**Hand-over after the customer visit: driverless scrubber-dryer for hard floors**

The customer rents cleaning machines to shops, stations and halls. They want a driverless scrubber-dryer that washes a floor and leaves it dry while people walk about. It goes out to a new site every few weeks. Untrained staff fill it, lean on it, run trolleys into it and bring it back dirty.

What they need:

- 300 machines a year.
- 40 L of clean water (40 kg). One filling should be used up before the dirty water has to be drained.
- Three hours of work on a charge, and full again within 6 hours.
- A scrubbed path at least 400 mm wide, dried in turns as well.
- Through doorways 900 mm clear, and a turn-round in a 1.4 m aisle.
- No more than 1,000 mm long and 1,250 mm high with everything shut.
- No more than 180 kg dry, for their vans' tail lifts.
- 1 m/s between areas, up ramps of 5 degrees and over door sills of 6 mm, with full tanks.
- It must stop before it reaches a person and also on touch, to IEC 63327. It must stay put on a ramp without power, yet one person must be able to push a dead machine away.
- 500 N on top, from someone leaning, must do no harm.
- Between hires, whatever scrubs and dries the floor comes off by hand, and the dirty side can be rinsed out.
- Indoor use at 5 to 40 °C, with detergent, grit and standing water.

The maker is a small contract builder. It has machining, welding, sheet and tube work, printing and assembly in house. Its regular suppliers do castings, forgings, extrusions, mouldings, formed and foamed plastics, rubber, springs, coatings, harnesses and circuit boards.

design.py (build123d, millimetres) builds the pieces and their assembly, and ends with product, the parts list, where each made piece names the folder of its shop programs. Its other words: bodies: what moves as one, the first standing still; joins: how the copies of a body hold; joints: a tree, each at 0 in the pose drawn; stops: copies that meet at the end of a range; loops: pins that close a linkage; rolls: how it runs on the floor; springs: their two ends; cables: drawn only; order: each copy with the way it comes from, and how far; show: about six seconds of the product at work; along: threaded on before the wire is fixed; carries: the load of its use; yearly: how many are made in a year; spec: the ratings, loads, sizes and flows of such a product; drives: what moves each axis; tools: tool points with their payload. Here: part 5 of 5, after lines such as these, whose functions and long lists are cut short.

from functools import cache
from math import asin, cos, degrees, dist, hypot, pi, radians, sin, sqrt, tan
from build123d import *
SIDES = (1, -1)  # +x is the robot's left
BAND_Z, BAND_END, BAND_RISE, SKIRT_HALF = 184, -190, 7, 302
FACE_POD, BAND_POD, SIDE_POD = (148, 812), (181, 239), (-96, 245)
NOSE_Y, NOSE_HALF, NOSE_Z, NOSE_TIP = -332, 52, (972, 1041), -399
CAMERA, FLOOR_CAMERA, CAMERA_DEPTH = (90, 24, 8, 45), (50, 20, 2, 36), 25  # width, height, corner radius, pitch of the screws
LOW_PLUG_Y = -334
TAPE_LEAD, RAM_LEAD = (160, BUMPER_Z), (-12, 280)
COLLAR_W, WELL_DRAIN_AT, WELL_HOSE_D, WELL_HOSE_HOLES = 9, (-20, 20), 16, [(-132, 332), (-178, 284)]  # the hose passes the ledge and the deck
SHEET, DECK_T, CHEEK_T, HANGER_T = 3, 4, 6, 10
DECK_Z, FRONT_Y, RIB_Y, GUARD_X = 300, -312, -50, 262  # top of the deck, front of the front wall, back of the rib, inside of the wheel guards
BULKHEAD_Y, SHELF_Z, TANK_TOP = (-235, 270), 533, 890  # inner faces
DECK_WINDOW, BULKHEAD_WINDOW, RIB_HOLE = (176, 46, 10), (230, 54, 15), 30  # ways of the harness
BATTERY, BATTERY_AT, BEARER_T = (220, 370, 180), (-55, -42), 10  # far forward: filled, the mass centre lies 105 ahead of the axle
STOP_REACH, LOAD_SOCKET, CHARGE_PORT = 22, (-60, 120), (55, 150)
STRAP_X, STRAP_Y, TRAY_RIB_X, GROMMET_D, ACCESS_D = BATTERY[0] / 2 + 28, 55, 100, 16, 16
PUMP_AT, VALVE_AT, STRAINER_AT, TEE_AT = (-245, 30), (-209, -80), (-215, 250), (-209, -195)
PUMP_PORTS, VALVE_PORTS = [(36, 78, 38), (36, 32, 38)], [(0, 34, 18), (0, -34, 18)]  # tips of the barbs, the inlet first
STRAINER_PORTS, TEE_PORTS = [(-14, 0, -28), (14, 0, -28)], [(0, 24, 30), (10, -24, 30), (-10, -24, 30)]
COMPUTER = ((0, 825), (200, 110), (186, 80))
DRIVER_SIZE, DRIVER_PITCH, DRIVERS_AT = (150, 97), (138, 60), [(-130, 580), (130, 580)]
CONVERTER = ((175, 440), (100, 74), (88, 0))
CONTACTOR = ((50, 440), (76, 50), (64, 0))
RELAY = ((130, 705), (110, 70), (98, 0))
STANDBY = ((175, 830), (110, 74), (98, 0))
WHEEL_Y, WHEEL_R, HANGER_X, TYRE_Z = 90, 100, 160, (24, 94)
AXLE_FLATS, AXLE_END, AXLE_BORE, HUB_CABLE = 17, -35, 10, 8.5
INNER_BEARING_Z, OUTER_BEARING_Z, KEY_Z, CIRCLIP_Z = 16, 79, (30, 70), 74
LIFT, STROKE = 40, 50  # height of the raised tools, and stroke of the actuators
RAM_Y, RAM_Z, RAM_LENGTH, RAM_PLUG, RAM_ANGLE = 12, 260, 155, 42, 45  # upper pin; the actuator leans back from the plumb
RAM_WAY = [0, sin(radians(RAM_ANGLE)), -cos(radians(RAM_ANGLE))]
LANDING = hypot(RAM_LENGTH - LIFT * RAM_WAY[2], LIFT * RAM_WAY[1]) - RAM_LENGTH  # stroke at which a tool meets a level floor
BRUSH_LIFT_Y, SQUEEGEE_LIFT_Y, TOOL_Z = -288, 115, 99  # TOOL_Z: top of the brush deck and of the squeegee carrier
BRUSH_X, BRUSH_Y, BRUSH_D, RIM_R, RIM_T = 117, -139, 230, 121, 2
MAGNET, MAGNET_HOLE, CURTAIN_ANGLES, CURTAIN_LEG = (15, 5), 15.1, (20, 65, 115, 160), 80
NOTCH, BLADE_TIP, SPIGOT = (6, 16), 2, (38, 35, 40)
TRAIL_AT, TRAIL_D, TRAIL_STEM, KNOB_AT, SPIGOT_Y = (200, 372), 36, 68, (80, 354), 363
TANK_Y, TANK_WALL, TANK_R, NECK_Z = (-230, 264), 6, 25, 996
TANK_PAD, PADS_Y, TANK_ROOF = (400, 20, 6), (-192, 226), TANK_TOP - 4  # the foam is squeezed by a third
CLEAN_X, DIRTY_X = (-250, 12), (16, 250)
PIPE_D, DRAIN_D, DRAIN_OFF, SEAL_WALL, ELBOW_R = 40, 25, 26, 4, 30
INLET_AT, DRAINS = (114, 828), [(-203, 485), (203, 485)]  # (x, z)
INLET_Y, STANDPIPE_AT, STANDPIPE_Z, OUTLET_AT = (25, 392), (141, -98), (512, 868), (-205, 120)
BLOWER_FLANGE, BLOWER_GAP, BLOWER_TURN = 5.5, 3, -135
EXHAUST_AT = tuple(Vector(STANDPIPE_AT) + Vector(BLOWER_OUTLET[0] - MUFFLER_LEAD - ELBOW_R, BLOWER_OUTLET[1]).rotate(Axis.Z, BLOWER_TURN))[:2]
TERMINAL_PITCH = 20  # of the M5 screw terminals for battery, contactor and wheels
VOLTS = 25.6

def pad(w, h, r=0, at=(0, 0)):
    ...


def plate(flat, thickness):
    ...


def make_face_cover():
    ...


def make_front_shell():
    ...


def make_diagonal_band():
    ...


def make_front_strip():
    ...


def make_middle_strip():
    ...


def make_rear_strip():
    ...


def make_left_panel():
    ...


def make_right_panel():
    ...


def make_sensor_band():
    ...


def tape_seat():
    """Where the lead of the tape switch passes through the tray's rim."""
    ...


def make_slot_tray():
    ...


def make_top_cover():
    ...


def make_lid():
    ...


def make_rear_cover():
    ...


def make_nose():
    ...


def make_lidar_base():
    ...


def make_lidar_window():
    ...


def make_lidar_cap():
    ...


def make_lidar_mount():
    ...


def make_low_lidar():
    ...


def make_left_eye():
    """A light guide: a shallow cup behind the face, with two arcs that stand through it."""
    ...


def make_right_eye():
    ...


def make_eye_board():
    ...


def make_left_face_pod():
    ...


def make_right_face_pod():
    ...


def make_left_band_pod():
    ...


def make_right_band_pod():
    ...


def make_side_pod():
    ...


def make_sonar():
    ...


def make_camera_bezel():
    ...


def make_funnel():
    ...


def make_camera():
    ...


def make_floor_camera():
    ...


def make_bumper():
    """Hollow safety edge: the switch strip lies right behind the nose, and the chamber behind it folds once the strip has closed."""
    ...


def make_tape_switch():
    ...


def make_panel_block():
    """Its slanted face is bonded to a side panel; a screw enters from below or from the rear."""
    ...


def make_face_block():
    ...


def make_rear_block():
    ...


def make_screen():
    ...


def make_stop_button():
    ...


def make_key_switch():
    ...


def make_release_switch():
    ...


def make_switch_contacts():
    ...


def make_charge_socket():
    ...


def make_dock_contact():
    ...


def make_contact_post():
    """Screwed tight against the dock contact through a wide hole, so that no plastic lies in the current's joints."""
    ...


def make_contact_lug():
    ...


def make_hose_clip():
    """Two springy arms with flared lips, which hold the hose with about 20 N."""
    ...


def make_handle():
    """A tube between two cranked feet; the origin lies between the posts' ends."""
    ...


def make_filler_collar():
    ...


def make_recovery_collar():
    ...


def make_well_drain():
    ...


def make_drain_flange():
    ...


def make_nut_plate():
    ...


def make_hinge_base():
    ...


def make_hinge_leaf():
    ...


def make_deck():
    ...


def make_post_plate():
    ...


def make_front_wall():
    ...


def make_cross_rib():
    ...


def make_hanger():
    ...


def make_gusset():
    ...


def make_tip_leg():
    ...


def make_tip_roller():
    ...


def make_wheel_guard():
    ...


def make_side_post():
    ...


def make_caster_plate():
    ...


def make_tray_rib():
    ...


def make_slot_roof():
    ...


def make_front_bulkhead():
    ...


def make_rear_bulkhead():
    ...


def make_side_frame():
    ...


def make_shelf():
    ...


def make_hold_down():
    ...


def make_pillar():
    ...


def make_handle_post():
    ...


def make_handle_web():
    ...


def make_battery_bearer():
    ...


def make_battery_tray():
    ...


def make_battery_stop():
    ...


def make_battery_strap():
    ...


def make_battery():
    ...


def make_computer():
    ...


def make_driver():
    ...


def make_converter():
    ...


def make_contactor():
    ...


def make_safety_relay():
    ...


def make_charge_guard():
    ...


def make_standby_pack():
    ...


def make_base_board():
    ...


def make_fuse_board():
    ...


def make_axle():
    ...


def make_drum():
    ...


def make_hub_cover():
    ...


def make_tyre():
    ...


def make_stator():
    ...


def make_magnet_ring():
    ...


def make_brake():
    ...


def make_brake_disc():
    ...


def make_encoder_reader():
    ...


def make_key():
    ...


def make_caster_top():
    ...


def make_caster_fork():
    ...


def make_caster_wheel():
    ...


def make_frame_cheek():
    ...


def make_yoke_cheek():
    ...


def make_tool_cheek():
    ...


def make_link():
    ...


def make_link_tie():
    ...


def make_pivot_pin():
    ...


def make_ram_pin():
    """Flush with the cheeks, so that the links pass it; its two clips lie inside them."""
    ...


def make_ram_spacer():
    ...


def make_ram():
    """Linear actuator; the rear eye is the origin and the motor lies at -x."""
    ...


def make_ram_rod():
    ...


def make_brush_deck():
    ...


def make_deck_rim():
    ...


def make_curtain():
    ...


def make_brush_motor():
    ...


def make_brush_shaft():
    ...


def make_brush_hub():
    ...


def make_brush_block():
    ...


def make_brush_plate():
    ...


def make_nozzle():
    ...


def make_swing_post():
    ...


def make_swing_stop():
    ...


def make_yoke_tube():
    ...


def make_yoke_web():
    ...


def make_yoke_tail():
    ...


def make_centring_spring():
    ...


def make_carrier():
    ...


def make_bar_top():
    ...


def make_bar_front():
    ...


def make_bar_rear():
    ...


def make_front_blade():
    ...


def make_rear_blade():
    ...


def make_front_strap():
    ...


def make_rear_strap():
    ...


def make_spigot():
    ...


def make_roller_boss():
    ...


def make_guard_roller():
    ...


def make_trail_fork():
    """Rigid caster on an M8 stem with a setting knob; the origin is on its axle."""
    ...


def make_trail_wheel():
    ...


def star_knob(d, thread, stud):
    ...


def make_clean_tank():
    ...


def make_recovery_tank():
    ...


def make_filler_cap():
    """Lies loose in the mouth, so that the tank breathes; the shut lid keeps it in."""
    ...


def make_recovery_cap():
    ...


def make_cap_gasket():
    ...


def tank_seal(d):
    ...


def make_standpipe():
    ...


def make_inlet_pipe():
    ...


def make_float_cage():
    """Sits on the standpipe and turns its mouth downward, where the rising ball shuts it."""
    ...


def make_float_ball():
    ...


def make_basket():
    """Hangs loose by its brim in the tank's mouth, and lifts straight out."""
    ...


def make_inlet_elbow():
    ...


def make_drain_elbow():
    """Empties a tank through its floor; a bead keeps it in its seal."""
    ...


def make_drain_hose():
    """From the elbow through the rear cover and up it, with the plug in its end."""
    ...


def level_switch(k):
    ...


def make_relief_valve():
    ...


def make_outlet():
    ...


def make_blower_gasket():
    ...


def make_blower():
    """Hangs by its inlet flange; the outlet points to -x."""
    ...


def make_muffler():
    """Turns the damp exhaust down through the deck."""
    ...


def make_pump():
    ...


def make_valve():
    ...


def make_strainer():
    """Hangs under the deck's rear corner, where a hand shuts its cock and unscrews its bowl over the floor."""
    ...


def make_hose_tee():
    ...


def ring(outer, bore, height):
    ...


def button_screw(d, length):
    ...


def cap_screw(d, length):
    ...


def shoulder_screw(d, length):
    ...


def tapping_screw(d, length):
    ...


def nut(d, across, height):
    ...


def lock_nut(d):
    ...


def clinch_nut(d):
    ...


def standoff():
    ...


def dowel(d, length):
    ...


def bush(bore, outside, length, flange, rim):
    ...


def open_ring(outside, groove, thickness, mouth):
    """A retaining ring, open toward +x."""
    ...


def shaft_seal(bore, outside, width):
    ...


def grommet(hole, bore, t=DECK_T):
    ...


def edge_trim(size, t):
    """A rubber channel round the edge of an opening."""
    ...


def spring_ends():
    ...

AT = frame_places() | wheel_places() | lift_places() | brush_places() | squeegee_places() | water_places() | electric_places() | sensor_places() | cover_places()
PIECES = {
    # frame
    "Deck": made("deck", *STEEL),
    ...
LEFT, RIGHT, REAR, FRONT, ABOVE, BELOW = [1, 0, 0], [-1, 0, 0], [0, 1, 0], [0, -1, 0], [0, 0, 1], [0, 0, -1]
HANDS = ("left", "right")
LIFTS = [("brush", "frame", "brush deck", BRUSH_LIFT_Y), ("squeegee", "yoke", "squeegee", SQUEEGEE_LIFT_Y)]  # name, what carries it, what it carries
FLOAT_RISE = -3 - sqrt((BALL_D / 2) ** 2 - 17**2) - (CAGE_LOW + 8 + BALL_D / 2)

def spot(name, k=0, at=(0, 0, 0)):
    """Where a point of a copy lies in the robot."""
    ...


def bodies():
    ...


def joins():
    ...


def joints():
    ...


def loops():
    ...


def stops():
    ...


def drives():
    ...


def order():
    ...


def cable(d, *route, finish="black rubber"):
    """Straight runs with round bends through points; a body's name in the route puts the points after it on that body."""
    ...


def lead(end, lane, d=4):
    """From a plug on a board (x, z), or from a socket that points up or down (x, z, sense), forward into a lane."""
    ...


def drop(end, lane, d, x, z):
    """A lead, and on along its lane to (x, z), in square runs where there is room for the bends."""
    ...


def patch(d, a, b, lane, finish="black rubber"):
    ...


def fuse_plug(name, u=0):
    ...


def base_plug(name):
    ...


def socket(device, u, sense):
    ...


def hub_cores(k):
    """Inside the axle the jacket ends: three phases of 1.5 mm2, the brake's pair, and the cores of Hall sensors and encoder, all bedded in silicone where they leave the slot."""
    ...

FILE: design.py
def power_cables():
    red, (wheels, brushes), (x, y) = "red rubber", [(at, DRIVER_SIZE) for at in DRIVERS_AT], STANDPIPE_AT
    load, charge = [spot("Battery", 0, (u, BATTERY[1] / 2 + 8, z)) for u, z in (LOAD_SOCKET, CHARGE_PORT)]
    inlet, (_, lane, low), top = spot("Charge socket", 0, (0, 0, -26)), *[spot("Charge guard", 0, (0, s * 31, 15)) for s in SIDES]
    found = [cable(9, inlet, (inlet[0], lane, inlet[2] + 3), (0, lane, top[2] + 30), top, finish=red), cable(9, (0, lane, low), (0, lane, charge[2]), charge, finish=red),
             patch(7, fuse_plug("brushes"), socket(brushes, 0, -1), -325, red),
             cable(7, *drop(fuse_plug("blower"), -354, 7, x, 355), (x, -220, 355), (x, -170, 385), (x, y - 44, 385), finish=red),
             patch(5, fuse_plug("converter"), socket(CONVERTER, 0, -1), -333, red), patch(5, socket(CONVERTER, 9, 1), socket(COMPUTER, 60, -1), -302, red),
             patch(5, fuse_plug("base"), base_plug("supply"), -290, red), patch(5, base_plug("lift rail"), socket(RELAY, -12, -1), -318, red),
             patch(4, socket(CONVERTER, -9, 1), socket(STANDBY, 20, -1), -322, red), patch(4, socket(STANDBY, 0, -1), socket(wheels, 36, 1), -332, red)]
    for k, s in enumerate(SIDES):
        u, pole, way, turn = s * TERMINAL_PITCH / 2, (red, "black rubber")[k], -194 + 6 * s, load[1] + 48 - 6 * s
        found += [cable(9, *lead(fuse_plug("battery", u), -338), (way, -338, 352), (way, -200, 352), (way, -120, load[2]), (way, turn, load[2]),
                        (load[0] - 8 * s, turn, load[2]), (load[0] - 8 * s, *load[1:]), finish=pole),
                  patch(9, fuse_plug("contactor", u), socket(CONTACTOR, -14 * s, -1), -325 + 5 * s, red), patch(7, fuse_plug("wheels", u), socket(wheels, -7 * s, -1), -341 - 4 * s, pole),
                  cable(5, *[spot("Contact lug", k, (0, v, 3)) for v in (18, 45)], (s * 25, lane, low - 30), (s * 25, lane, low), finish=pole),
                  cable(HUB_CABLE, *drop(socket(wheels, s * 40, -1), -312, HUB_CABLE, s * 100, 390), (s * 100, -282, 335), (s * 100, -282, 264), (s * 100, -20, 264),
                        (s * 93, WHEEL_Y - 60, WHEEL_R), (s * 93, WHEEL_Y, WHEEL_R), spot("Axle", k, (0, 0, INNER_BEARING_Z))), *hub_cores(k),
                  cable(7, *drop(socket(brushes, s * 40, -1), -302, 7, s * 195, 400), (s * 195, -290, 340), (s * 195, -290, 150), (s * BRUSH_X, -290, 150),
                        "brush deck", (s * BRUSH_X, -290, 225), spot("Brush motor", k, (0, -58, 225)))]  # hangs in a loop for the deck's travel
    return found


def signal_cables():
    grey, blue, (wheels, brushes) = "grey rubber", "blue rubber", [(at, DRIVER_SIZE) for at in DRIVERS_AT]
    brush, squeegee = [[spot("Actuator", k, (-RAM_PLUG, 0, z)) for z in (1, 8)] for k in (0, 1)]
    upper, lower, rear = [spot(name, 0, (0, 0, -CAMERA_DEPTH)) for name in ("Camera", "Floor camera", "Rear camera")]
    found = [patch(4, a, b, lane, grey) for a, b, lane in (
        (socket(COMPUTER, 30, 1), base_plug("computer"), -302), (base_plug("drivers"), socket(wheels, -30, 1), -284), (socket(wheels, 30, 1), socket(brushes, -30, 1), -282),
        (base_plug("safety"), socket(RELAY, -25, 1), -307), (socket(RELAY, -25, -1), socket(CONTACTOR, 0, 1), -302), (socket(STANDBY, -20, -1), socket(RELAY, 0, 1), -290))]
    found += [
        cable(4, *drop(base_plug("brush lift"), -338, 4, *RAM_LEAD), (RAM_LEAD[0], -296, RAM_LEAD[1]), (0, -272, brush[0][2]), "brush actuator", *brush),
        cable(4, *drop(base_plug("squeegee lift"), -284, 4, -72, 264), (-52, -200, 264), (-52, -35, 264), "yoke", (-70, 40, 238), (-70, 84, 238), (0, 84, 238), (0, 84, squeegee[0][2]),
              "squeegee actuator", *squeegee),
        cable(4, *drop(base_plug("pump"), -298, 4, PUMP_AT[0] + 5, DECK_Z + 45), spot("Pump", 0, (5, -65, 45))),
        cable(4, *drop(base_plug("valve"), -298, 4, VALVE_AT[0], 358), spot("Valve", 0, (0, -17, 58))),
        cable(4, *drop(base_plug("blower"), -308, 4, 154, 355), (154, -220, 355), (154, -170, 385), (154, STANDPIPE_AT[1] - 42, 385), finish=grey),
        cable(4, *drop(socket(RELAY, 25, -1), -284, 4, *TAPE_LEAD), (TAPE_LEAD[0], tape_seat().position.Y, TAPE_LEAD[1]), finish=grey),
        cable(5, *lead(socket(COMPUTER, -30, 1), 0, 5)[:2], (0, NOSE_Y, 905), (0, NOSE_Y, NOSE_Z[1] - 14), finish=blue),
        cable(5, *drop(socket(COMPUTER, 20, -1), -338, 5, 20, 250), (-2.2, LOW_PLUG_Y, 210), (-2.2, LOW_PLUG_Y, BAND_Z - 2), finish=blue),
        cable(4, *drop(socket(RELAY, 0, -1), -338, 4, 30, 250), (2.5, LOW_PLUG_Y, 205), (2.5, LOW_PLUG_Y, BAND_Z - 2), finish=grey),
        cable(4, *drop(socket(COMPUTER, 40, -1), -296, 4, 222, 356), (222, -215, 356), (242, -130, 408), (242, 120, 408), (rear[0], 300, 440), (rear[0], 300, rear[2] + 3), rear, finish=blue),
        cable(4, lead(socket(COMPUTER, 0, -1), 0)[0], (0, -253, upper[2]), upper, finish=blue),
        cable(4, *drop(socket(COMPUTER, -20, -1), -328, 4, 0, lower[2]), lower, finish=blue),
        cable(6, lead(socket(COMPUTER, -60, 1), 0)[0], (-60, -253, 905), (-110, -262, 955), (-110, -190, 955), (0, -120, 935), spot("Screen", 0, (0, -50, -60)), spot("Screen", 0, (0, -50, -28)), finish=blue),
        cable(4, *drop(socket(STANDBY, 0, 1), -298, 4, -220, 918), (-220, 110, 918), *[spot("Release contacts", 0, (0, 0, z)) for z in (-74, -47)], finish=grey)]
    for k, s in enumerate(SIDES):
        switch, end = (("Stop contacts", socket(RELAY, 25, 1)), ("Key contacts", base_plug("key")))[k]
        face, band, eye, level = spot("Sonar", k, (0, 0, -9)), spot("Sonar", 2 + k, (0, 0, -9)), spot("Eye board", k), spot(("Level switch", "Full switch")[k], 0, (0, 0, 22))
        found += [cable(4, *drop(end, -282, 4, s * 212, 905), (s * 212, 150, 905), spot(switch, 0, (0, 0, -74)), spot(switch, 0, (0, 0, -47)), finish=grey),
                  cable(4, *drop(base_plug(f"sonar {5 + k}"), -287, 4, s * 228, SIDE_POD[1]), spot("Sonar", 4 + k, (0, 0, -60)), spot("Sonar", 4 + k, (0, 0, -9)), finish=grey),
                  cable(4, *drop(base_plug(f"sonar {7 + k}"), -306, 4, s * 230, 356), (s * 230, -215, 356), (s * 242, -130, 400), (s * 242, 120, 400),
                        *[spot("Rear sonar", k, (0, 0, z)) for z in (-70, -9)], finish=grey),
                  cable(4, *drop(base_plug(f"level {1 + k}"), -306, 4, -s * 204, 925), (-s * 204, 70, 925), (*level[:2], 925), level, finish=grey)]
        found += [cable(4, *drop(base_plug(name), lane, 4, at[0], at[2]), at, finish=grey)
                  for name, lane, at in ((f"sonar {1 + k}", -313, face), (f"sonar {3 + k}", -279, band), (f"eye {1 + k}", -318, eye))]
    return found


def hoses():
    strainer, pump, valve, tee = [[spot(name, 0, at) for at in ports] for name, ports in (("Strainer", STRAINER_PORTS), ("Pump", PUMP_PORTS), ("Valve", VALVE_PORTS), ("Hose tee", TEE_PORTS))]

    def off(at, y=0, z=0):
        return (at[0], at[1] + y, at[2] + z)

    routes = [[spot("Tank outlet", 0, (0, 0, 30)), (*OUTLET_AT, 465), off(strainer[0], z=105), strainer[0]], [strainer[1], off(strainer[1], z=58), off(pump[0], 50), pump[0]],
              [pump[1], off(pump[1], -30), off(valve[0], 25), valve[0]], [valve[1], off(valve[1], -13), off(tee[0], 13), tee[0]]]
    for k, s in enumerate(SIDES):  # each brush hose hangs in a loop for the deck's travel
        (x, _, z), side, lane = tee[1 + k], s * abs(tee[2][0]), -264
        routes.append([tee[1 + k], *dict.fromkeys([(x, lane, z), (side, lane, z)]), (side, lane, 115), (s * 150, lane, 115),
                       "brush deck", (s * 150, lane, TOOL_Z + 105), *[spot("Nozzle", k, (0, 0, up)) for up in (105, 22)]])
    suction = cable(SPIGOT[0], "squeegee", spot("Spigot", 0, (0, 0, SPIGOT[2])), (0, SPIGOT_Y, 185), "frame", (0, 418, 440), (-130, 418, 600),
                    (-130, 418, INLET_AT[1]), spot("Inlet elbow", 0, (0, 50, 46)))  # hangs free in a bow, 100 longer than full drop and swing ask
    (ledge, deck), start = WELL_HOSE_HOLES, spot("Well drain", 0, (0, 40, -27))
    overflow = cable(WELL_HOSE_D, start, off(start, 30), (ledge[0], 190, 950), (*ledge, 938), (*ledge, 800), (*deck, 650), (*deck, 200))  # spills run out on the floor ahead of the squeegee
    return [cable(10, *route, finish="#c9dde6 rubber") for route in routes] + [suction, overflow]


if __name__ == "__main__":
    assembly = Compound(children=[
        *[at * make_deck() for at in AT["Deck"]],  # Deck
        *[at * make_front_wall() for at in AT["Front wall"]],  # Front wall
        *[at * make_cross_rib() for at in AT["Cross rib"]],  # Cross rib
        *[at * make_hanger() for at in AT["Hanger"]],  # Hanger
        *[at * make_gusset() for at in AT["Gusset"]],  # Gusset
        *[at * make_wheel_guard() for at in AT["Wheel guard"]],  # Wheel guard
        *[at * make_side_post() for at in AT["Side post"]],  # Side post
        *[at * make_caster_plate() for at in AT["Caster plate"]],  # Caster plate
        *[at * make_tray_rib() for at in AT["Tray rib"]],  # Tray rib
        *[at * make_slot_roof() for at in AT["Slot roof"]],  # Slot roof
        *[at * make_frame_cheek() for at in AT["Frame cheek"]],  # Frame cheek
        *[at * make_front_bulkhead() for at in AT["Front bulkhead"]],  # Front bulkhead
        *[at * make_rear_bulkhead() for at in AT["Rear bulkhead"]],  # Rear bulkhead
        *[at * make_side_frame() for at in AT["Side frame"]],  # Side frame
        *[at * make_shelf() for at in AT["Shelf"]],  # Shelf
        *[at * make_post_plate() for at in AT["Post plate"]],  # Post plate
        *[at * make_tip_leg() for at in AT["Tip leg"]],  # Tip leg
        *[at * make_tip_roller() for at in AT["Tip roller"]],  # Tip roller
        *[at * shoulder_screw(10, 20) for at in AT["Tip screw"]],  # Tip screw
        *[at * make_handle_post() for at in AT["Handle post"]],  # Handle post
        *[at * make_handle_web() for at in AT["Handle web"]],  # Handle web
        *[at * make_battery_bearer() for at in AT["Battery bearer"]],  # Battery bearer
        *[at * clinch_nut(6) for at in AT["Deck nut"]],  # Deck nut
        *[at * clinch_nut(4) for at in AT["Unit nut"]],  # Unit nut
        *[at * clinch_nut(4) for at in AT["Rear nut"]],  # Rear nut
        *[at * clinch_nut(5) for at in AT["Ledge nut"]],  # Ledge nut
        *[at * make_hold_down() for at in AT["Hold-down"]],  # Hold-down
        *[at * make_pillar() for at in AT["Pillar"]],  # Pillar
        *[at * button_screw(5, 8) for at in AT["Hold-down screw"]],  # Hold-down screw
        *[at * clinch_nut(5) for at in AT["Hold-down nut"]],  # Hold-down nut
        *[at * clinch_nut(4) for at in AT["Face nut"]],  # Face nut
        *[at * plate(pad(*TANK_PAD[:2]), TANK_PAD[2]) for at in AT["Tank pad"]],  # Tank pad
        *[at * make_battery_tray() for at in AT["Battery tray"]],  # Battery tray
        *[at * make_battery_stop() for at in AT["Battery stop"]],  # Battery stop
        *[at * button_screw(6, 14) for at in AT["Battery tray screw"]],  # Battery tray screw
        *[at * make_battery_strap() for at in AT["Battery strap"]],  # Battery strap
        *[at * button_screw(6, 10) for at in AT["Battery strap screw"]],  # Battery strap screw
        *[at * make_axle() for at in AT["Axle"]],  # Axle
        *[at * make_drum() for at in AT["Drum"]],  # Drum
        *[at * make_hub_cover() for at in AT["Hub cover"]],  # Hub cover
        *[at * make_tyre() for at in AT["Tyre"]],  # Tyre
        *[at * make_stator() for at in AT["Stator"]],  # Stator
        *[at * make_magnet_ring() for at in AT["Magnet ring"]],  # Magnet ring
        *[at * make_brake() for at in AT["Brake"]],  # Brake
        *[at * make_brake_disc() for at in AT["Brake disc"]],  # Brake disc
        *[at * make_encoder_reader() for at in AT["Encoder reader"]],  # Encoder reader
        *[at * ring(72, 58, 2) for at in AT["Encoder ring"]],  # Encoder ring
        *[at * make_key() for at in AT["Axle key"]],  # Axle key
        *[at * open_ring(25, 19, 1.2, 3) for at in AT["Circlip"]],  # Circlip
        *[at * shaft_seal(25, 40, 7) for at in AT["Shaft seal"]],  # Shaft seal
        *[at * ring(27, 20, 12) for at in AT["Cover bearing inner"]],  # Cover bearing inner
        *[at * ring(42, 27.6, 12) for at in AT["Cover bearing outer"]],  # Cover bearing outer
        *[at * ring(22.8, 17, 10) for at in AT["Drum bearing inner"]],  # Drum bearing inner
        *[at * ring(35, 23.3, 10) for at in AT["Drum bearing outer"]],  # Drum bearing outer
        *[at * cap_screw(4, 16) for at in AT["Hub cover screw"]],  # Hub cover screw
        *[at * button_screw(4, 14) for at in AT["Brake disc screw"]],  # Brake disc screw
        *[at * ring(30, 17, 3) for at in AT["Axle washer"]],  # Axle washer
        *[at * lock_nut(16) for at in AT["Axle nut"]],  # Axle nut
        *[at * bush(HUB_CABLE, AXLE_BORE, 12, 13, 2) for at in AT["Axle sleeve"]],  # Axle sleeve
        *[at * make_caster_top() for at in AT["Caster top"]],  # Caster top
        *[at * make_caster_fork() for at in AT["Caster fork"]],  # Caster fork
        *[at * make_caster_wheel() for at in AT["Caster wheel"]],  # Caster wheel
        *[at * button_screw(8, 20) for at in AT["Caster screw"]],  # Caster screw
        *[at * lock_nut(8) for at in AT["Caster nut"]],  # Caster nut
        *[at * make_tool_cheek() for at in AT["Tool cheek"]],  # Tool cheek
        *[at * make_link() for at in AT["Link"]],  # Link
        *[at * make_link_tie() for at in AT["Link tie"]],  # Link tie
        *[at * bush(10, 12, 7, 18, 1) for at in AT["Link bush"]],  # Link bush
        *[at * make_pivot_pin() for at in AT["Pivot pin"]],  # Pivot pin
        *[at * open_ring(16, 8, 1, 7) for at in AT["Pivot clip"]],  # Pivot clip
        *[at * make_ram() for at in AT["Actuator"]],  # Actuator
        *[at * make_ram_rod() for at in AT["Actuator rod"]],  # Actuator rod
        *[at * make_ram_pin() for at in AT["Actuator pin"]],  # Actuator pin
        *[at * open_ring(12, 6, 0.7, 5.2) for at in AT["Actuator clip"]],  # Actuator clip
        *[at * make_ram_spacer() for at in AT["Actuator spacer"]],  # Actuator spacer
        *[at * make_brush_deck() for at in AT["Brush deck"]],  # Brush deck
        *[at * make_deck_rim() for at in AT["Deck rim"]],  # Deck rim
        *[at * make_curtain() for at in AT["Curtain"]],  # Curtain
        *[at * ring(12, 4.3, 1) for at in AT["Curtain washer"]],  # Curtain washer
        *[at * button_screw(4, 12) for at in AT["Curtain screw"]],  # Curtain screw
        *[at * lock_nut(4) for at in AT["Curtain nut"]],  # Curtain nut
        *[at * make_brush_motor() for at in AT["Brush motor"]],  # Brush motor
        *[at * make_brush_shaft() for at in AT["Brush shaft"]],  # Brush shaft
        *[at * cap_screw(6, 20) for at in AT["Brush motor screw"]],  # Brush motor screw
        *[at * lock_nut(6) for at in AT["Brush motor nut"]],  # Brush motor nut
        *[at * make_brush_hub() for at in AT["Brush hub"]],  # Brush hub
        *[at * cap_screw(5, 6) for at in AT["Drive lug"]],  # Drive lug
        *[at * ring(18, 6.4, 1.6) for at in AT["Hub washer"]],  # Hub washer
        *[at * button_screw(6, 16) for at in AT["Hub screw"]],  # Hub screw
        *[at * make_brush_plate() for at in AT["Brush plate"]],  # Brush plate
        *[at * make_brush_block() for at in AT["Brush block"]],  # Brush block
        *[at * dowel(*MAGNET) for at in AT["Brush magnet"]],  # Brush magnet
        *[at * make_nozzle() for at in AT["Nozzle"]],  # Nozzle
        *[at * nut(8, 13, 4) for at in AT["Nozzle nut"]],  # Nozzle nut
        *[at * make_swing_post() for at in AT["Swing post"]],  # Swing post
        *[at * button_screw(8, 20) for at in AT["Post screw"]],  # Post screw
        *[at * make_swing_stop() for at in AT["Swing stop"]],  # Swing stop
        *[at * make_yoke_tube() for at in AT["Yoke tube"]],  # Yoke tube
        *[at * make_yoke_web() for at in AT["Yoke web"]],  # Yoke web
        *[at * make_yoke_cheek() for at in AT["Yoke cheek"]],  # Yoke cheek
        *[at * make_yoke_tail() for at in AT["Yoke tail"]],  # Yoke tail
        *[at * make_centring_spring() for at in AT["Centring spring"]],  # Centring spring
        *[at * bush(25, 28, 21.5, 35, 1.5) for at in AT["Yoke bush"]],  # Yoke bush
        *[at * ring(35, 8.4, 3) for at in AT["Yoke washer"]],  # Yoke washer
        *[at * cap_screw(8, 16) for at in AT["Yoke screw"]],  # Yoke screw
        *[at * make_carrier() for at in AT["Carrier"]],  # Carrier
        *[at * make_bar_top() for at in AT["Bar top"]],  # Bar top
        *[at * make_bar_front() for at in AT["Bar front"]],  # Bar front
        *[at * make_bar_rear() for at in AT["Bar rear"]],  # Bar rear
        *[at * make_spigot() for at in AT["Spigot"]],  # Spigot
        *[at * make_roller_boss() for at in AT["Roller boss"]],  # Roller boss
        *[at * clinch_nut(6) for at in AT["Bar nut"]],  # Bar nut
        *[at * star_knob(32, 6, 12) for at in AT["Bar knob"]],  # Bar knob
        *[at * make_front_blade() for at in AT["Front blade"]],  # Front blade
        *[at * make_rear_blade() for at in AT["Rear blade"]],  # Rear blade
        *[at * make_front_strap() for at in AT["Front strap"]],  # Front strap
        *[at * make_rear_strap() for at in AT["Rear strap"]],  # Rear strap
        *[at * button_screw(4, 10) for at in AT["Blade screw"]],  # Blade screw
        *[at * make_guard_roller() for at in AT["Guard roller"]],  # Guard roller
        *[at * shoulder_screw(8, 16) for at in AT["Roller screw"]],  # Roller screw
        *[at * make_trail_fork() for at in AT["Trail fork"]],  # Trail fork
        *[at * make_trail_wheel() for at in AT["Trail wheel"]],  # Trail wheel
        *[at * nut(8, 13, 4) for at in AT["Trail nut"]],  # Trail nut
        *[at * nut(8, 13, 6.8) for at in AT["Trail lock nut"]],  # Trail lock nut
        *[at * star_knob(40, 8, 0) for at in AT["Trail knob"]],  # Trail knob
        *[at * make_clean_tank() for at in AT["Clean tank"]],  # Clean tank
        *[at * make_recovery_tank() for at in AT["Recovery tank"]],  # Recovery tank
        *[at * make_filler_cap() for at in AT["Filler cap"]],  # Filler cap
        *[at * make_recovery_cap() for at in AT["Recovery cap"]],  # Recovery cap
        *[at * make_cap_gasket() for at in AT["Cap gasket"]],  # Cap gasket
        *[at * star_knob(32, 6, 12) for at in AT["Cap knob"]],  # Cap knob
        *[at * lock_nut(6) for at in AT["Cap nut"]],  # Cap nut
        *[at * make_filler_collar() for at in AT["Filler collar"]],  # Filler collar
        *[at * make_recovery_collar() for at in AT["Recovery collar"]],  # Recovery collar
        *[at * make_well_drain() for at in AT["Well drain"]],  # Well drain
        *[at * make_drain_flange() for at in AT["Drain flange"]],  # Drain flange
        *[at * tank_seal(DRAIN_D) for at in AT["Drain seal"]],  # Drain seal
        *[at * tank_seal(PIPE_D) for at in AT["Pipe seal"]],  # Pipe seal
        *[at * tank_seal(DRAIN_D) for at in AT["Switch seal"]],  # Switch seal
        *[at * make_drain_elbow() for at in AT["Drain elbow"]],  # Drain elbow
        *[at * make_drain_hose() for at in AT["Drain hose"]],  # Drain hose
        *[at * ring(27, DRAIN_D, 9) for at in AT["Drain clamp"]],  # Drain clamp
        *[at * level_switch(0) for at in AT["Level switch"]],  # Level switch
        *[at * level_switch(1) for at in AT["Full switch"]],  # Full switch
        *[at * make_relief_valve() for at in AT["Relief valve"]],  # Relief valve
        *[at * make_outlet() for at in AT["Tank outlet"]],  # Tank outlet
        *[at * make_standpipe() for at in AT["Standpipe"]],  # Standpipe
        *[at * make_inlet_pipe() for at in AT["Inlet pipe"]],  # Inlet pipe
        *[at * make_inlet_elbow() for at in AT["Inlet elbow"]],  # Inlet elbow
        *[at * ring(PIPE_D + 8, PIPE_D + 6, 9) for at in AT["Inlet clamp"]],  # Inlet clamp
        *[at * make_float_cage() for at in AT["Float cage"]],  # Float cage
        *[at * make_float_ball() for at in AT["Float ball"]],  # Float ball
        *[at * cap_screw(4, 60) for at in AT["Cage screw"]],  # Cage screw
        *[at * lock_nut(4) for at in AT["Cage nut"]],  # Cage nut
        *[at * make_basket() for at in AT["Basket"]],  # Basket
        *[at * make_blower() for at in AT["Blower"]],  # Blower
        *[at * make_blower_gasket() for at in AT["Blower gasket"]],  # Blower gasket
        *[at * dowel(5, 20) for at in AT["Blower stud"]],  # Blower stud
        *[at * ring(10, 5.3, BLOWER_GAP) for at in AT["Blower spacer"]],  # Blower spacer
        *[at * lock_nut(5) for at in AT["Blower nut"]],  # Blower nut
        *[at * make_muffler() for at in AT["Muffler"]],  # Muffler
        *[at * make_pump() for at in AT["Pump"]],  # Pump
        *[at * make_valve() for at in AT["Valve"]],  # Valve
        *[at * make_strainer() for at in AT["Strainer"]],  # Strainer
        *[at * make_hose_tee() for at in AT["Hose tee"]],  # Hose tee
        *[at * button_screw(4, 10) for at in AT["Pump screw"]],  # Pump screw
        *[at * make_battery() for at in AT["Battery"]],  # Battery
        *[at * make_computer() for at in AT["Computer"]],  # Computer
        *[at * make_driver() for at in AT["Motor driver"]],  # Motor driver
        *[at * make_converter() for at in AT["Converter"]],  # Converter
        *[at * make_contactor() for at in AT["Contactor"]],  # Contactor
        *[at * make_safety_relay() for at in AT["Safety relay"]],  # Safety relay
        *[at * make_charge_guard() for at in AT["Charge guard"]],  # Charge guard
        *[at * make_standby_pack() for at in AT["Standby pack"]],  # Standby pack
        *[at * button_screw(4, 8) for at in AT["Unit screw"]],  # Unit screw
        *[at * make_base_board() for at in AT["Base board"]],  # Base board
        *[at * make_fuse_board() for at in AT["Fuse board"]],  # Fuse board
        *[at * grommet(GROMMET_D, 8) for at in AT["Grommet"]],  # Grommet
        *[at * grommet(RIB_HOLE, 22) for at in AT["Rib grommet"]],  # Rib grommet
        *[at * grommet(WELL_HOSE_D + 6, WELL_HOSE_D, SHEET) for at in AT["Ledge grommet"]],  # Ledge grommet
        *[at * grommet(WELL_HOSE_D + 6, WELL_HOSE_D) for at in AT["Hose grommet"]],  # Hose grommet
        *[at * edge_trim(DECK_WINDOW, DECK_T) for at in AT["Deck trim"]],  # Deck trim
        *[at * edge_trim(BULKHEAD_WINDOW, SHEET) for at in AT["Bulkhead trim"]],  # Bulkhead trim
        *[at * standoff() for at in AT["Standoff"]],  # Standoff
        *[at * button_screw(3, 6) for at in AT["Board screw"]],  # Board screw
        *[at * make_nose() for at in AT["Nose"]],  # Nose
        *[at * button_screw(4, 14) for at in AT["Nose screw"]],  # Nose screw
        *[at * lock_nut(4) for at in AT["Nose nut"]],  # Nose nut
        *[at * make_lidar_base() for at in AT["Lidar base"]],  # Lidar base
        *[at * make_lidar_window() for at in AT["Lidar window"]],  # Lidar window
        *[at * make_lidar_cap() for at in AT["Lidar cap"]],  # Lidar cap
        *[at * button_screw(4, 10) for at in AT["Lidar screw"]],  # Lidar screw

        *[at * make_lidar_mount() for at in AT["Lidar mount"]],  # Lidar mount
        *[at * make_low_lidar() for at in AT["Low lidar"]],  # Low lidar
        *[at * button_screw(4, 25) for at in AT["Low lidar screw"]],  # Low lidar screw
        *[at * make_left_eye() for at in AT["Left eye"]],  # Left eye
        *[at * make_right_eye() for at in AT["Right eye"]],  # Right eye
        *[at * make_eye_board() for at in AT["Eye board"]],  # Eye board
        *[at * tapping_screw(2.9, 9.5) for at in AT["Eye screw"]],  # Eye screw
        *[at * make_left_face_pod() for at in AT["Left face pod"]],  # Left face pod
        *[at * make_right_face_pod() for at in AT["Right face pod"]],  # Right face pod
        *[at * make_left_band_pod() for at in AT["Left band pod"]],  # Left band pod
        *[at * make_right_band_pod() for at in AT["Right band pod"]],  # Right band pod
        *[at * make_side_pod() for at in AT["Side pod"]],  # Side pod
        *[at * make_sonar() for at in AT["Sonar"]],  # Sonar
        *[at * make_side_pod() for at in AT["Rear pod"]],  # Rear pod
        *[at * make_sonar() for at in AT["Rear sonar"]],  # Rear sonar
        *[at * make_camera_bezel() for at in AT["Camera bezel"]],  # Camera bezel
        *[at * make_funnel() for at in AT["Funnel"]],  # Funnel
        *[at * make_camera() for at in AT["Camera"]],  # Camera
        *[at * make_floor_camera() for at in AT["Floor camera"]],  # Floor camera
        *[at * button_screw(3, 8) for at in AT["Camera screw"]],  # Camera screw
        *[at * make_camera() for at in AT["Rear camera"]],  # Rear camera
        *[at * button_screw(3, 8) for at in AT["Rear camera screw"]],  # Rear camera screw
        *[at * make_bumper() for at in AT["Bumper"]],  # Bumper
        *[at * make_tape_switch() for at in AT["Tape switch"]],  # Tape switch
        *[at * make_face_cover() for at in AT["Face"]],  # Face
        *[at * make_front_shell() for at in AT["Front shell"]],  # Front shell
        *[at * make_left_panel() for at in AT["Left panel"]],  # Left panel
        *[at * make_right_panel() for at in AT["Right panel"]],  # Right panel
        *[at * make_sensor_band() for at in AT["Sensor band"]],  # Sensor band
        *[at * make_slot_tray() for at in AT["Slot tray"]],  # Slot tray
        *[at * make_rear_cover() for at in AT["Rear cover"]],  # Rear cover
        *[at * make_diagonal_band() for at in AT["Diagonal band"]],  # Diagonal band
        *[at * make_top_cover() for at in AT["Top cover"]],  # Top cover
        *[at * make_lid() for at in AT["Lid"]],  # Lid
        *[at * make_front_strip() for at in AT["Front strip"]],  # Front strip
        *[at * make_middle_strip() for at in AT["Middle strip"]],  # Middle strip
        *[at * make_rear_strip() for at in AT["Rear strip"]],  # Rear strip
        *[at * button_screw(3, 10) for at in AT["Diagonal screw"]],  # Diagonal screw
        *[at * button_screw(4, 8) for at in AT["Band screw"]],  # Band screw
        *[at * button_screw(4, 8) for at in AT["Tray screw"]],  # Tray screw
        *[at * make_panel_block() for at in AT["Panel block"]],  # Panel block
        *[at * tapping_screw(4.2, 16) for at in AT["Panel screw"]],  # Panel screw
        *[at * make_face_block() for at in AT["Face block"]],  # Face block
        *[at * button_screw(4, 12) for at in AT["Face screw"]],  # Face screw
        *[at * button_screw(5, 12) for at in AT["Top screw"]],  # Top screw
        *[at * tapping_screw(2.9, 9.5) for at in AT["Rim screw"]],  # Rim screw
        *[at * make_screen() for at in AT["Screen"]],  # Screen
        *[at * make_stop_button() for at in AT["Stop button"]],  # Stop button
        *[at * make_switch_contacts() for at in AT["Stop contacts"]],  # Stop contacts
        *[at * make_key_switch() for at in AT["Key switch"]],  # Key switch
        *[at * make_switch_contacts() for at in AT["Key contacts"]],  # Key contacts
        *[at * make_release_switch() for at in AT["Release switch"]],  # Release switch
        *[at * make_switch_contacts() for at in AT["Release contacts"]],  # Release contacts
        *[at * make_handle() for at in AT["Handle"]],  # Handle
        *[at * button_screw(8, 25) for at in AT["Handle screw"]],  # Handle screw
        *[at * make_hinge_base() for at in AT["Hinge base"]],  # Hinge base
        *[at * make_hinge_leaf() for at in AT["Hinge leaf"]],  # Hinge leaf
        *[at * button_screw(4, 10) for at in AT["Hinge screw"]],  # Hinge screw
        *[at * make_nut_plate() for at in AT["Nut plate"]],  # Nut plate
        *[at * button_screw(4, 12) for at in AT["Lid screw"]],  # Lid screw
        *[at * lock_nut(4) for at in AT["Lid nut"]],  # Lid nut
        *[at * make_rear_block() for at in AT["Rear block"]],  # Rear block
        *[at * button_screw(4, 25) for at in AT["Rear block screw"]],  # Rear block screw
        *[at * tapping_screw(4.2, 16) for at in AT["Rear screw"]],  # Rear screw
        *[at * make_charge_socket() for at in AT["Charge socket"]],  # Charge socket
        *[at * nut(24, 30, 4) for at in AT["Socket nut"]],  # Socket nut
        *[at * make_dock_contact() for at in AT["Dock contact"]],  # Dock contact
        *[at * button_screw(5, 8) for at in AT["Contact screw"]],  # Contact screw
        *[at * make_contact_post() for at in AT["Contact post"]],  # Contact post
        *[at * make_contact_lug() for at in AT["Contact lug"]],  # Contact lug
        *[at * ring(11, 5.3, 1.2) for at in AT["Terminal washer"]],  # Terminal washer
        *[at * button_screw(5, 8) for at in AT["Terminal screw"]],  # Terminal screw
        *[at * make_hose_clip() for at in AT["Hose clip"]],  # Hose clip
        *[at * tapping_screw(4.2, 13) for at in AT["Clip screw"]],  # Clip screw
    ])


def tools_at(stroke):
    """Both actuators at this stroke, on a level floor."""
    slid = sqrt((RAM_LENGTH + stroke) ** 2 - (LIFT * RAM_WAY[1]) ** 2) - RAM_LENGTH + LIFT * RAM_WAY[2]
    return {f"{lift} {joint}": value for lift, *_ in LIFTS for joint, value in (("lift", stroke), ("float.slide", max(0, slid)))}


product = {
    "name": "Autonomous floor scrubber-dryer",
    "yearly": 300,
    "pieces": PIECES,
    "bodies": bodies(),
    "joins": joins(),  # screws without a lock nut have a locking patch, and the hub covers lie on flange sealant
    "joints": joints(),
    "loops": loops(),
    "stops": stops(),
    "springs": [{"copy": f"Centring spring-{k + 1}", "from": ["yoke", a], "to": ["frame", b]} for k, (a, b) in enumerate(spring_ends())],
    "drives": drives(),  # filled, it climbs 6 degrees without a pause and takes dry sills of 8; the drivers limit its acceleration to 0.5 m/s2, and the computer its speed to 0.8 m/s down ramps and 0.4 m/s at sills
    "rolls": {"along": FRONT, "wheels": [[f"{hand} {joint}", f"{piece}-{k + 1}"] for joint, piece in (("wheel", "Tyre"), ("caster wheel", "Caster wheel")) for k, hand in enumerate(HANDS)]},
    # Rails
    #   battery, 25.6 V, 33 A at work, 54 A rated, 99 A for seconds: pack with its own protection and slow 80 A fuse, 16 mm2 to M5 terminals on the fuse board
    #   charge, 29.2 V, 25 A: socket and dock contacts, through the charge guard's 30 A fuse and diode to the pack, so that both are dead to the touch
    #   drive rail, 25.6 V, 48 A rated, 90 A peak: 16 mm2 through the contactor; fuses 40 A wheels, 25 A brushes, 20 A blower
    #   control rail, 25.6 V: fuses 5 A base board, 7.5 A converter and standby pack
    #   lift rail, 25.6 V, 4 A (the lifts start in turn): 0.75 mm2 from its own plug on the base board through the safety relay's second contact, and back to the H-bridges
    #   standby, 24 V, 1.3 A: the standby pack holds both brakes open for half an hour, whatever key, stop button, fuses and battery do
    #   12 V, 10 A: converter to the computer, which feeds both lidars, three cameras and the screen through their data cables
    #   5 V, 1 A: on the base board, for its controller, eight sonars and two eye boards
    # Loads and inputs
    #   hub motors (10 A, 25 A peak), their brakes, Hall sensors and encoders: Motor driver-1, one hybrid cable through each axle
    #   brush motors (6 A, 12 A peak) and their Hall sensors: Motor driver-2, one hybrid cable each
    #   blower (16 A): its own driver on the drive rail, started by the base board
    #   actuators (1 A, 3 A peak): two H-bridges on the base board; pump, valve and eyes: its low-side switches
    #   key switch: feeds the base board's logic, the safety relay and the computer's ignition input
    #   sonars, level switches: inputs of the base board; CAN runs from the computer over the base board to both drivers
    #   stop button, tape switch and the low lidar's field (0.7 m at full speed): safety relay, which holds the contactor and the lift rail; without the drive rail the brakes close
    #   release switch: at "push" it opens the safety relay's loop and lays the standby pack on the brakes, through Motor driver-1's release input
    "cables": power_cables() + signal_cables() + hoses(),
    "order": order(),
    "show": [{"light": True, "seconds": 0.5},
             {"move": tools_at(LANDING), "seconds": 1.2}, {"move": tools_at(STROKE), "seconds": 0.3},
             {"move": {"roll": 500, "left brush": 1080, "right brush": -1080, "squeegee swing": 18}, "seconds": 1.5, "steady": True},
             {"move": {"roll": 1000, "left brush": 2160, "right brush": -2160, "squeegee swing": 0}, "seconds": 1.5, "steady": True},
             {"move": {**tools_at(0), "lid": 90}, "seconds": 1.5}],
    "carries": [{"on": ["Clean tank-1"], "newtons": 400}],
    "tools": [{"on": "Clean tank-1", "at": [sum(CLEAN_X) / 2, sum(TANK_Y) / 2, SHELF_Z + TANK_WALL], "payload_kg": 40}],
    "spec": {"grams": 150000,
             "volts": VOLTS, "watts": 850, "run_hours": 3,
             "flows": [{"of": "air", "bar": 0.14, "in": spot("Inlet elbow", 0, (0, 56, 46)), "out": [*EXHAUST_AT, DECK_Z + 14], "open": {"float": 0}, "shut": {"float": FLOAT_RISE}, "bore": 10}]},
}
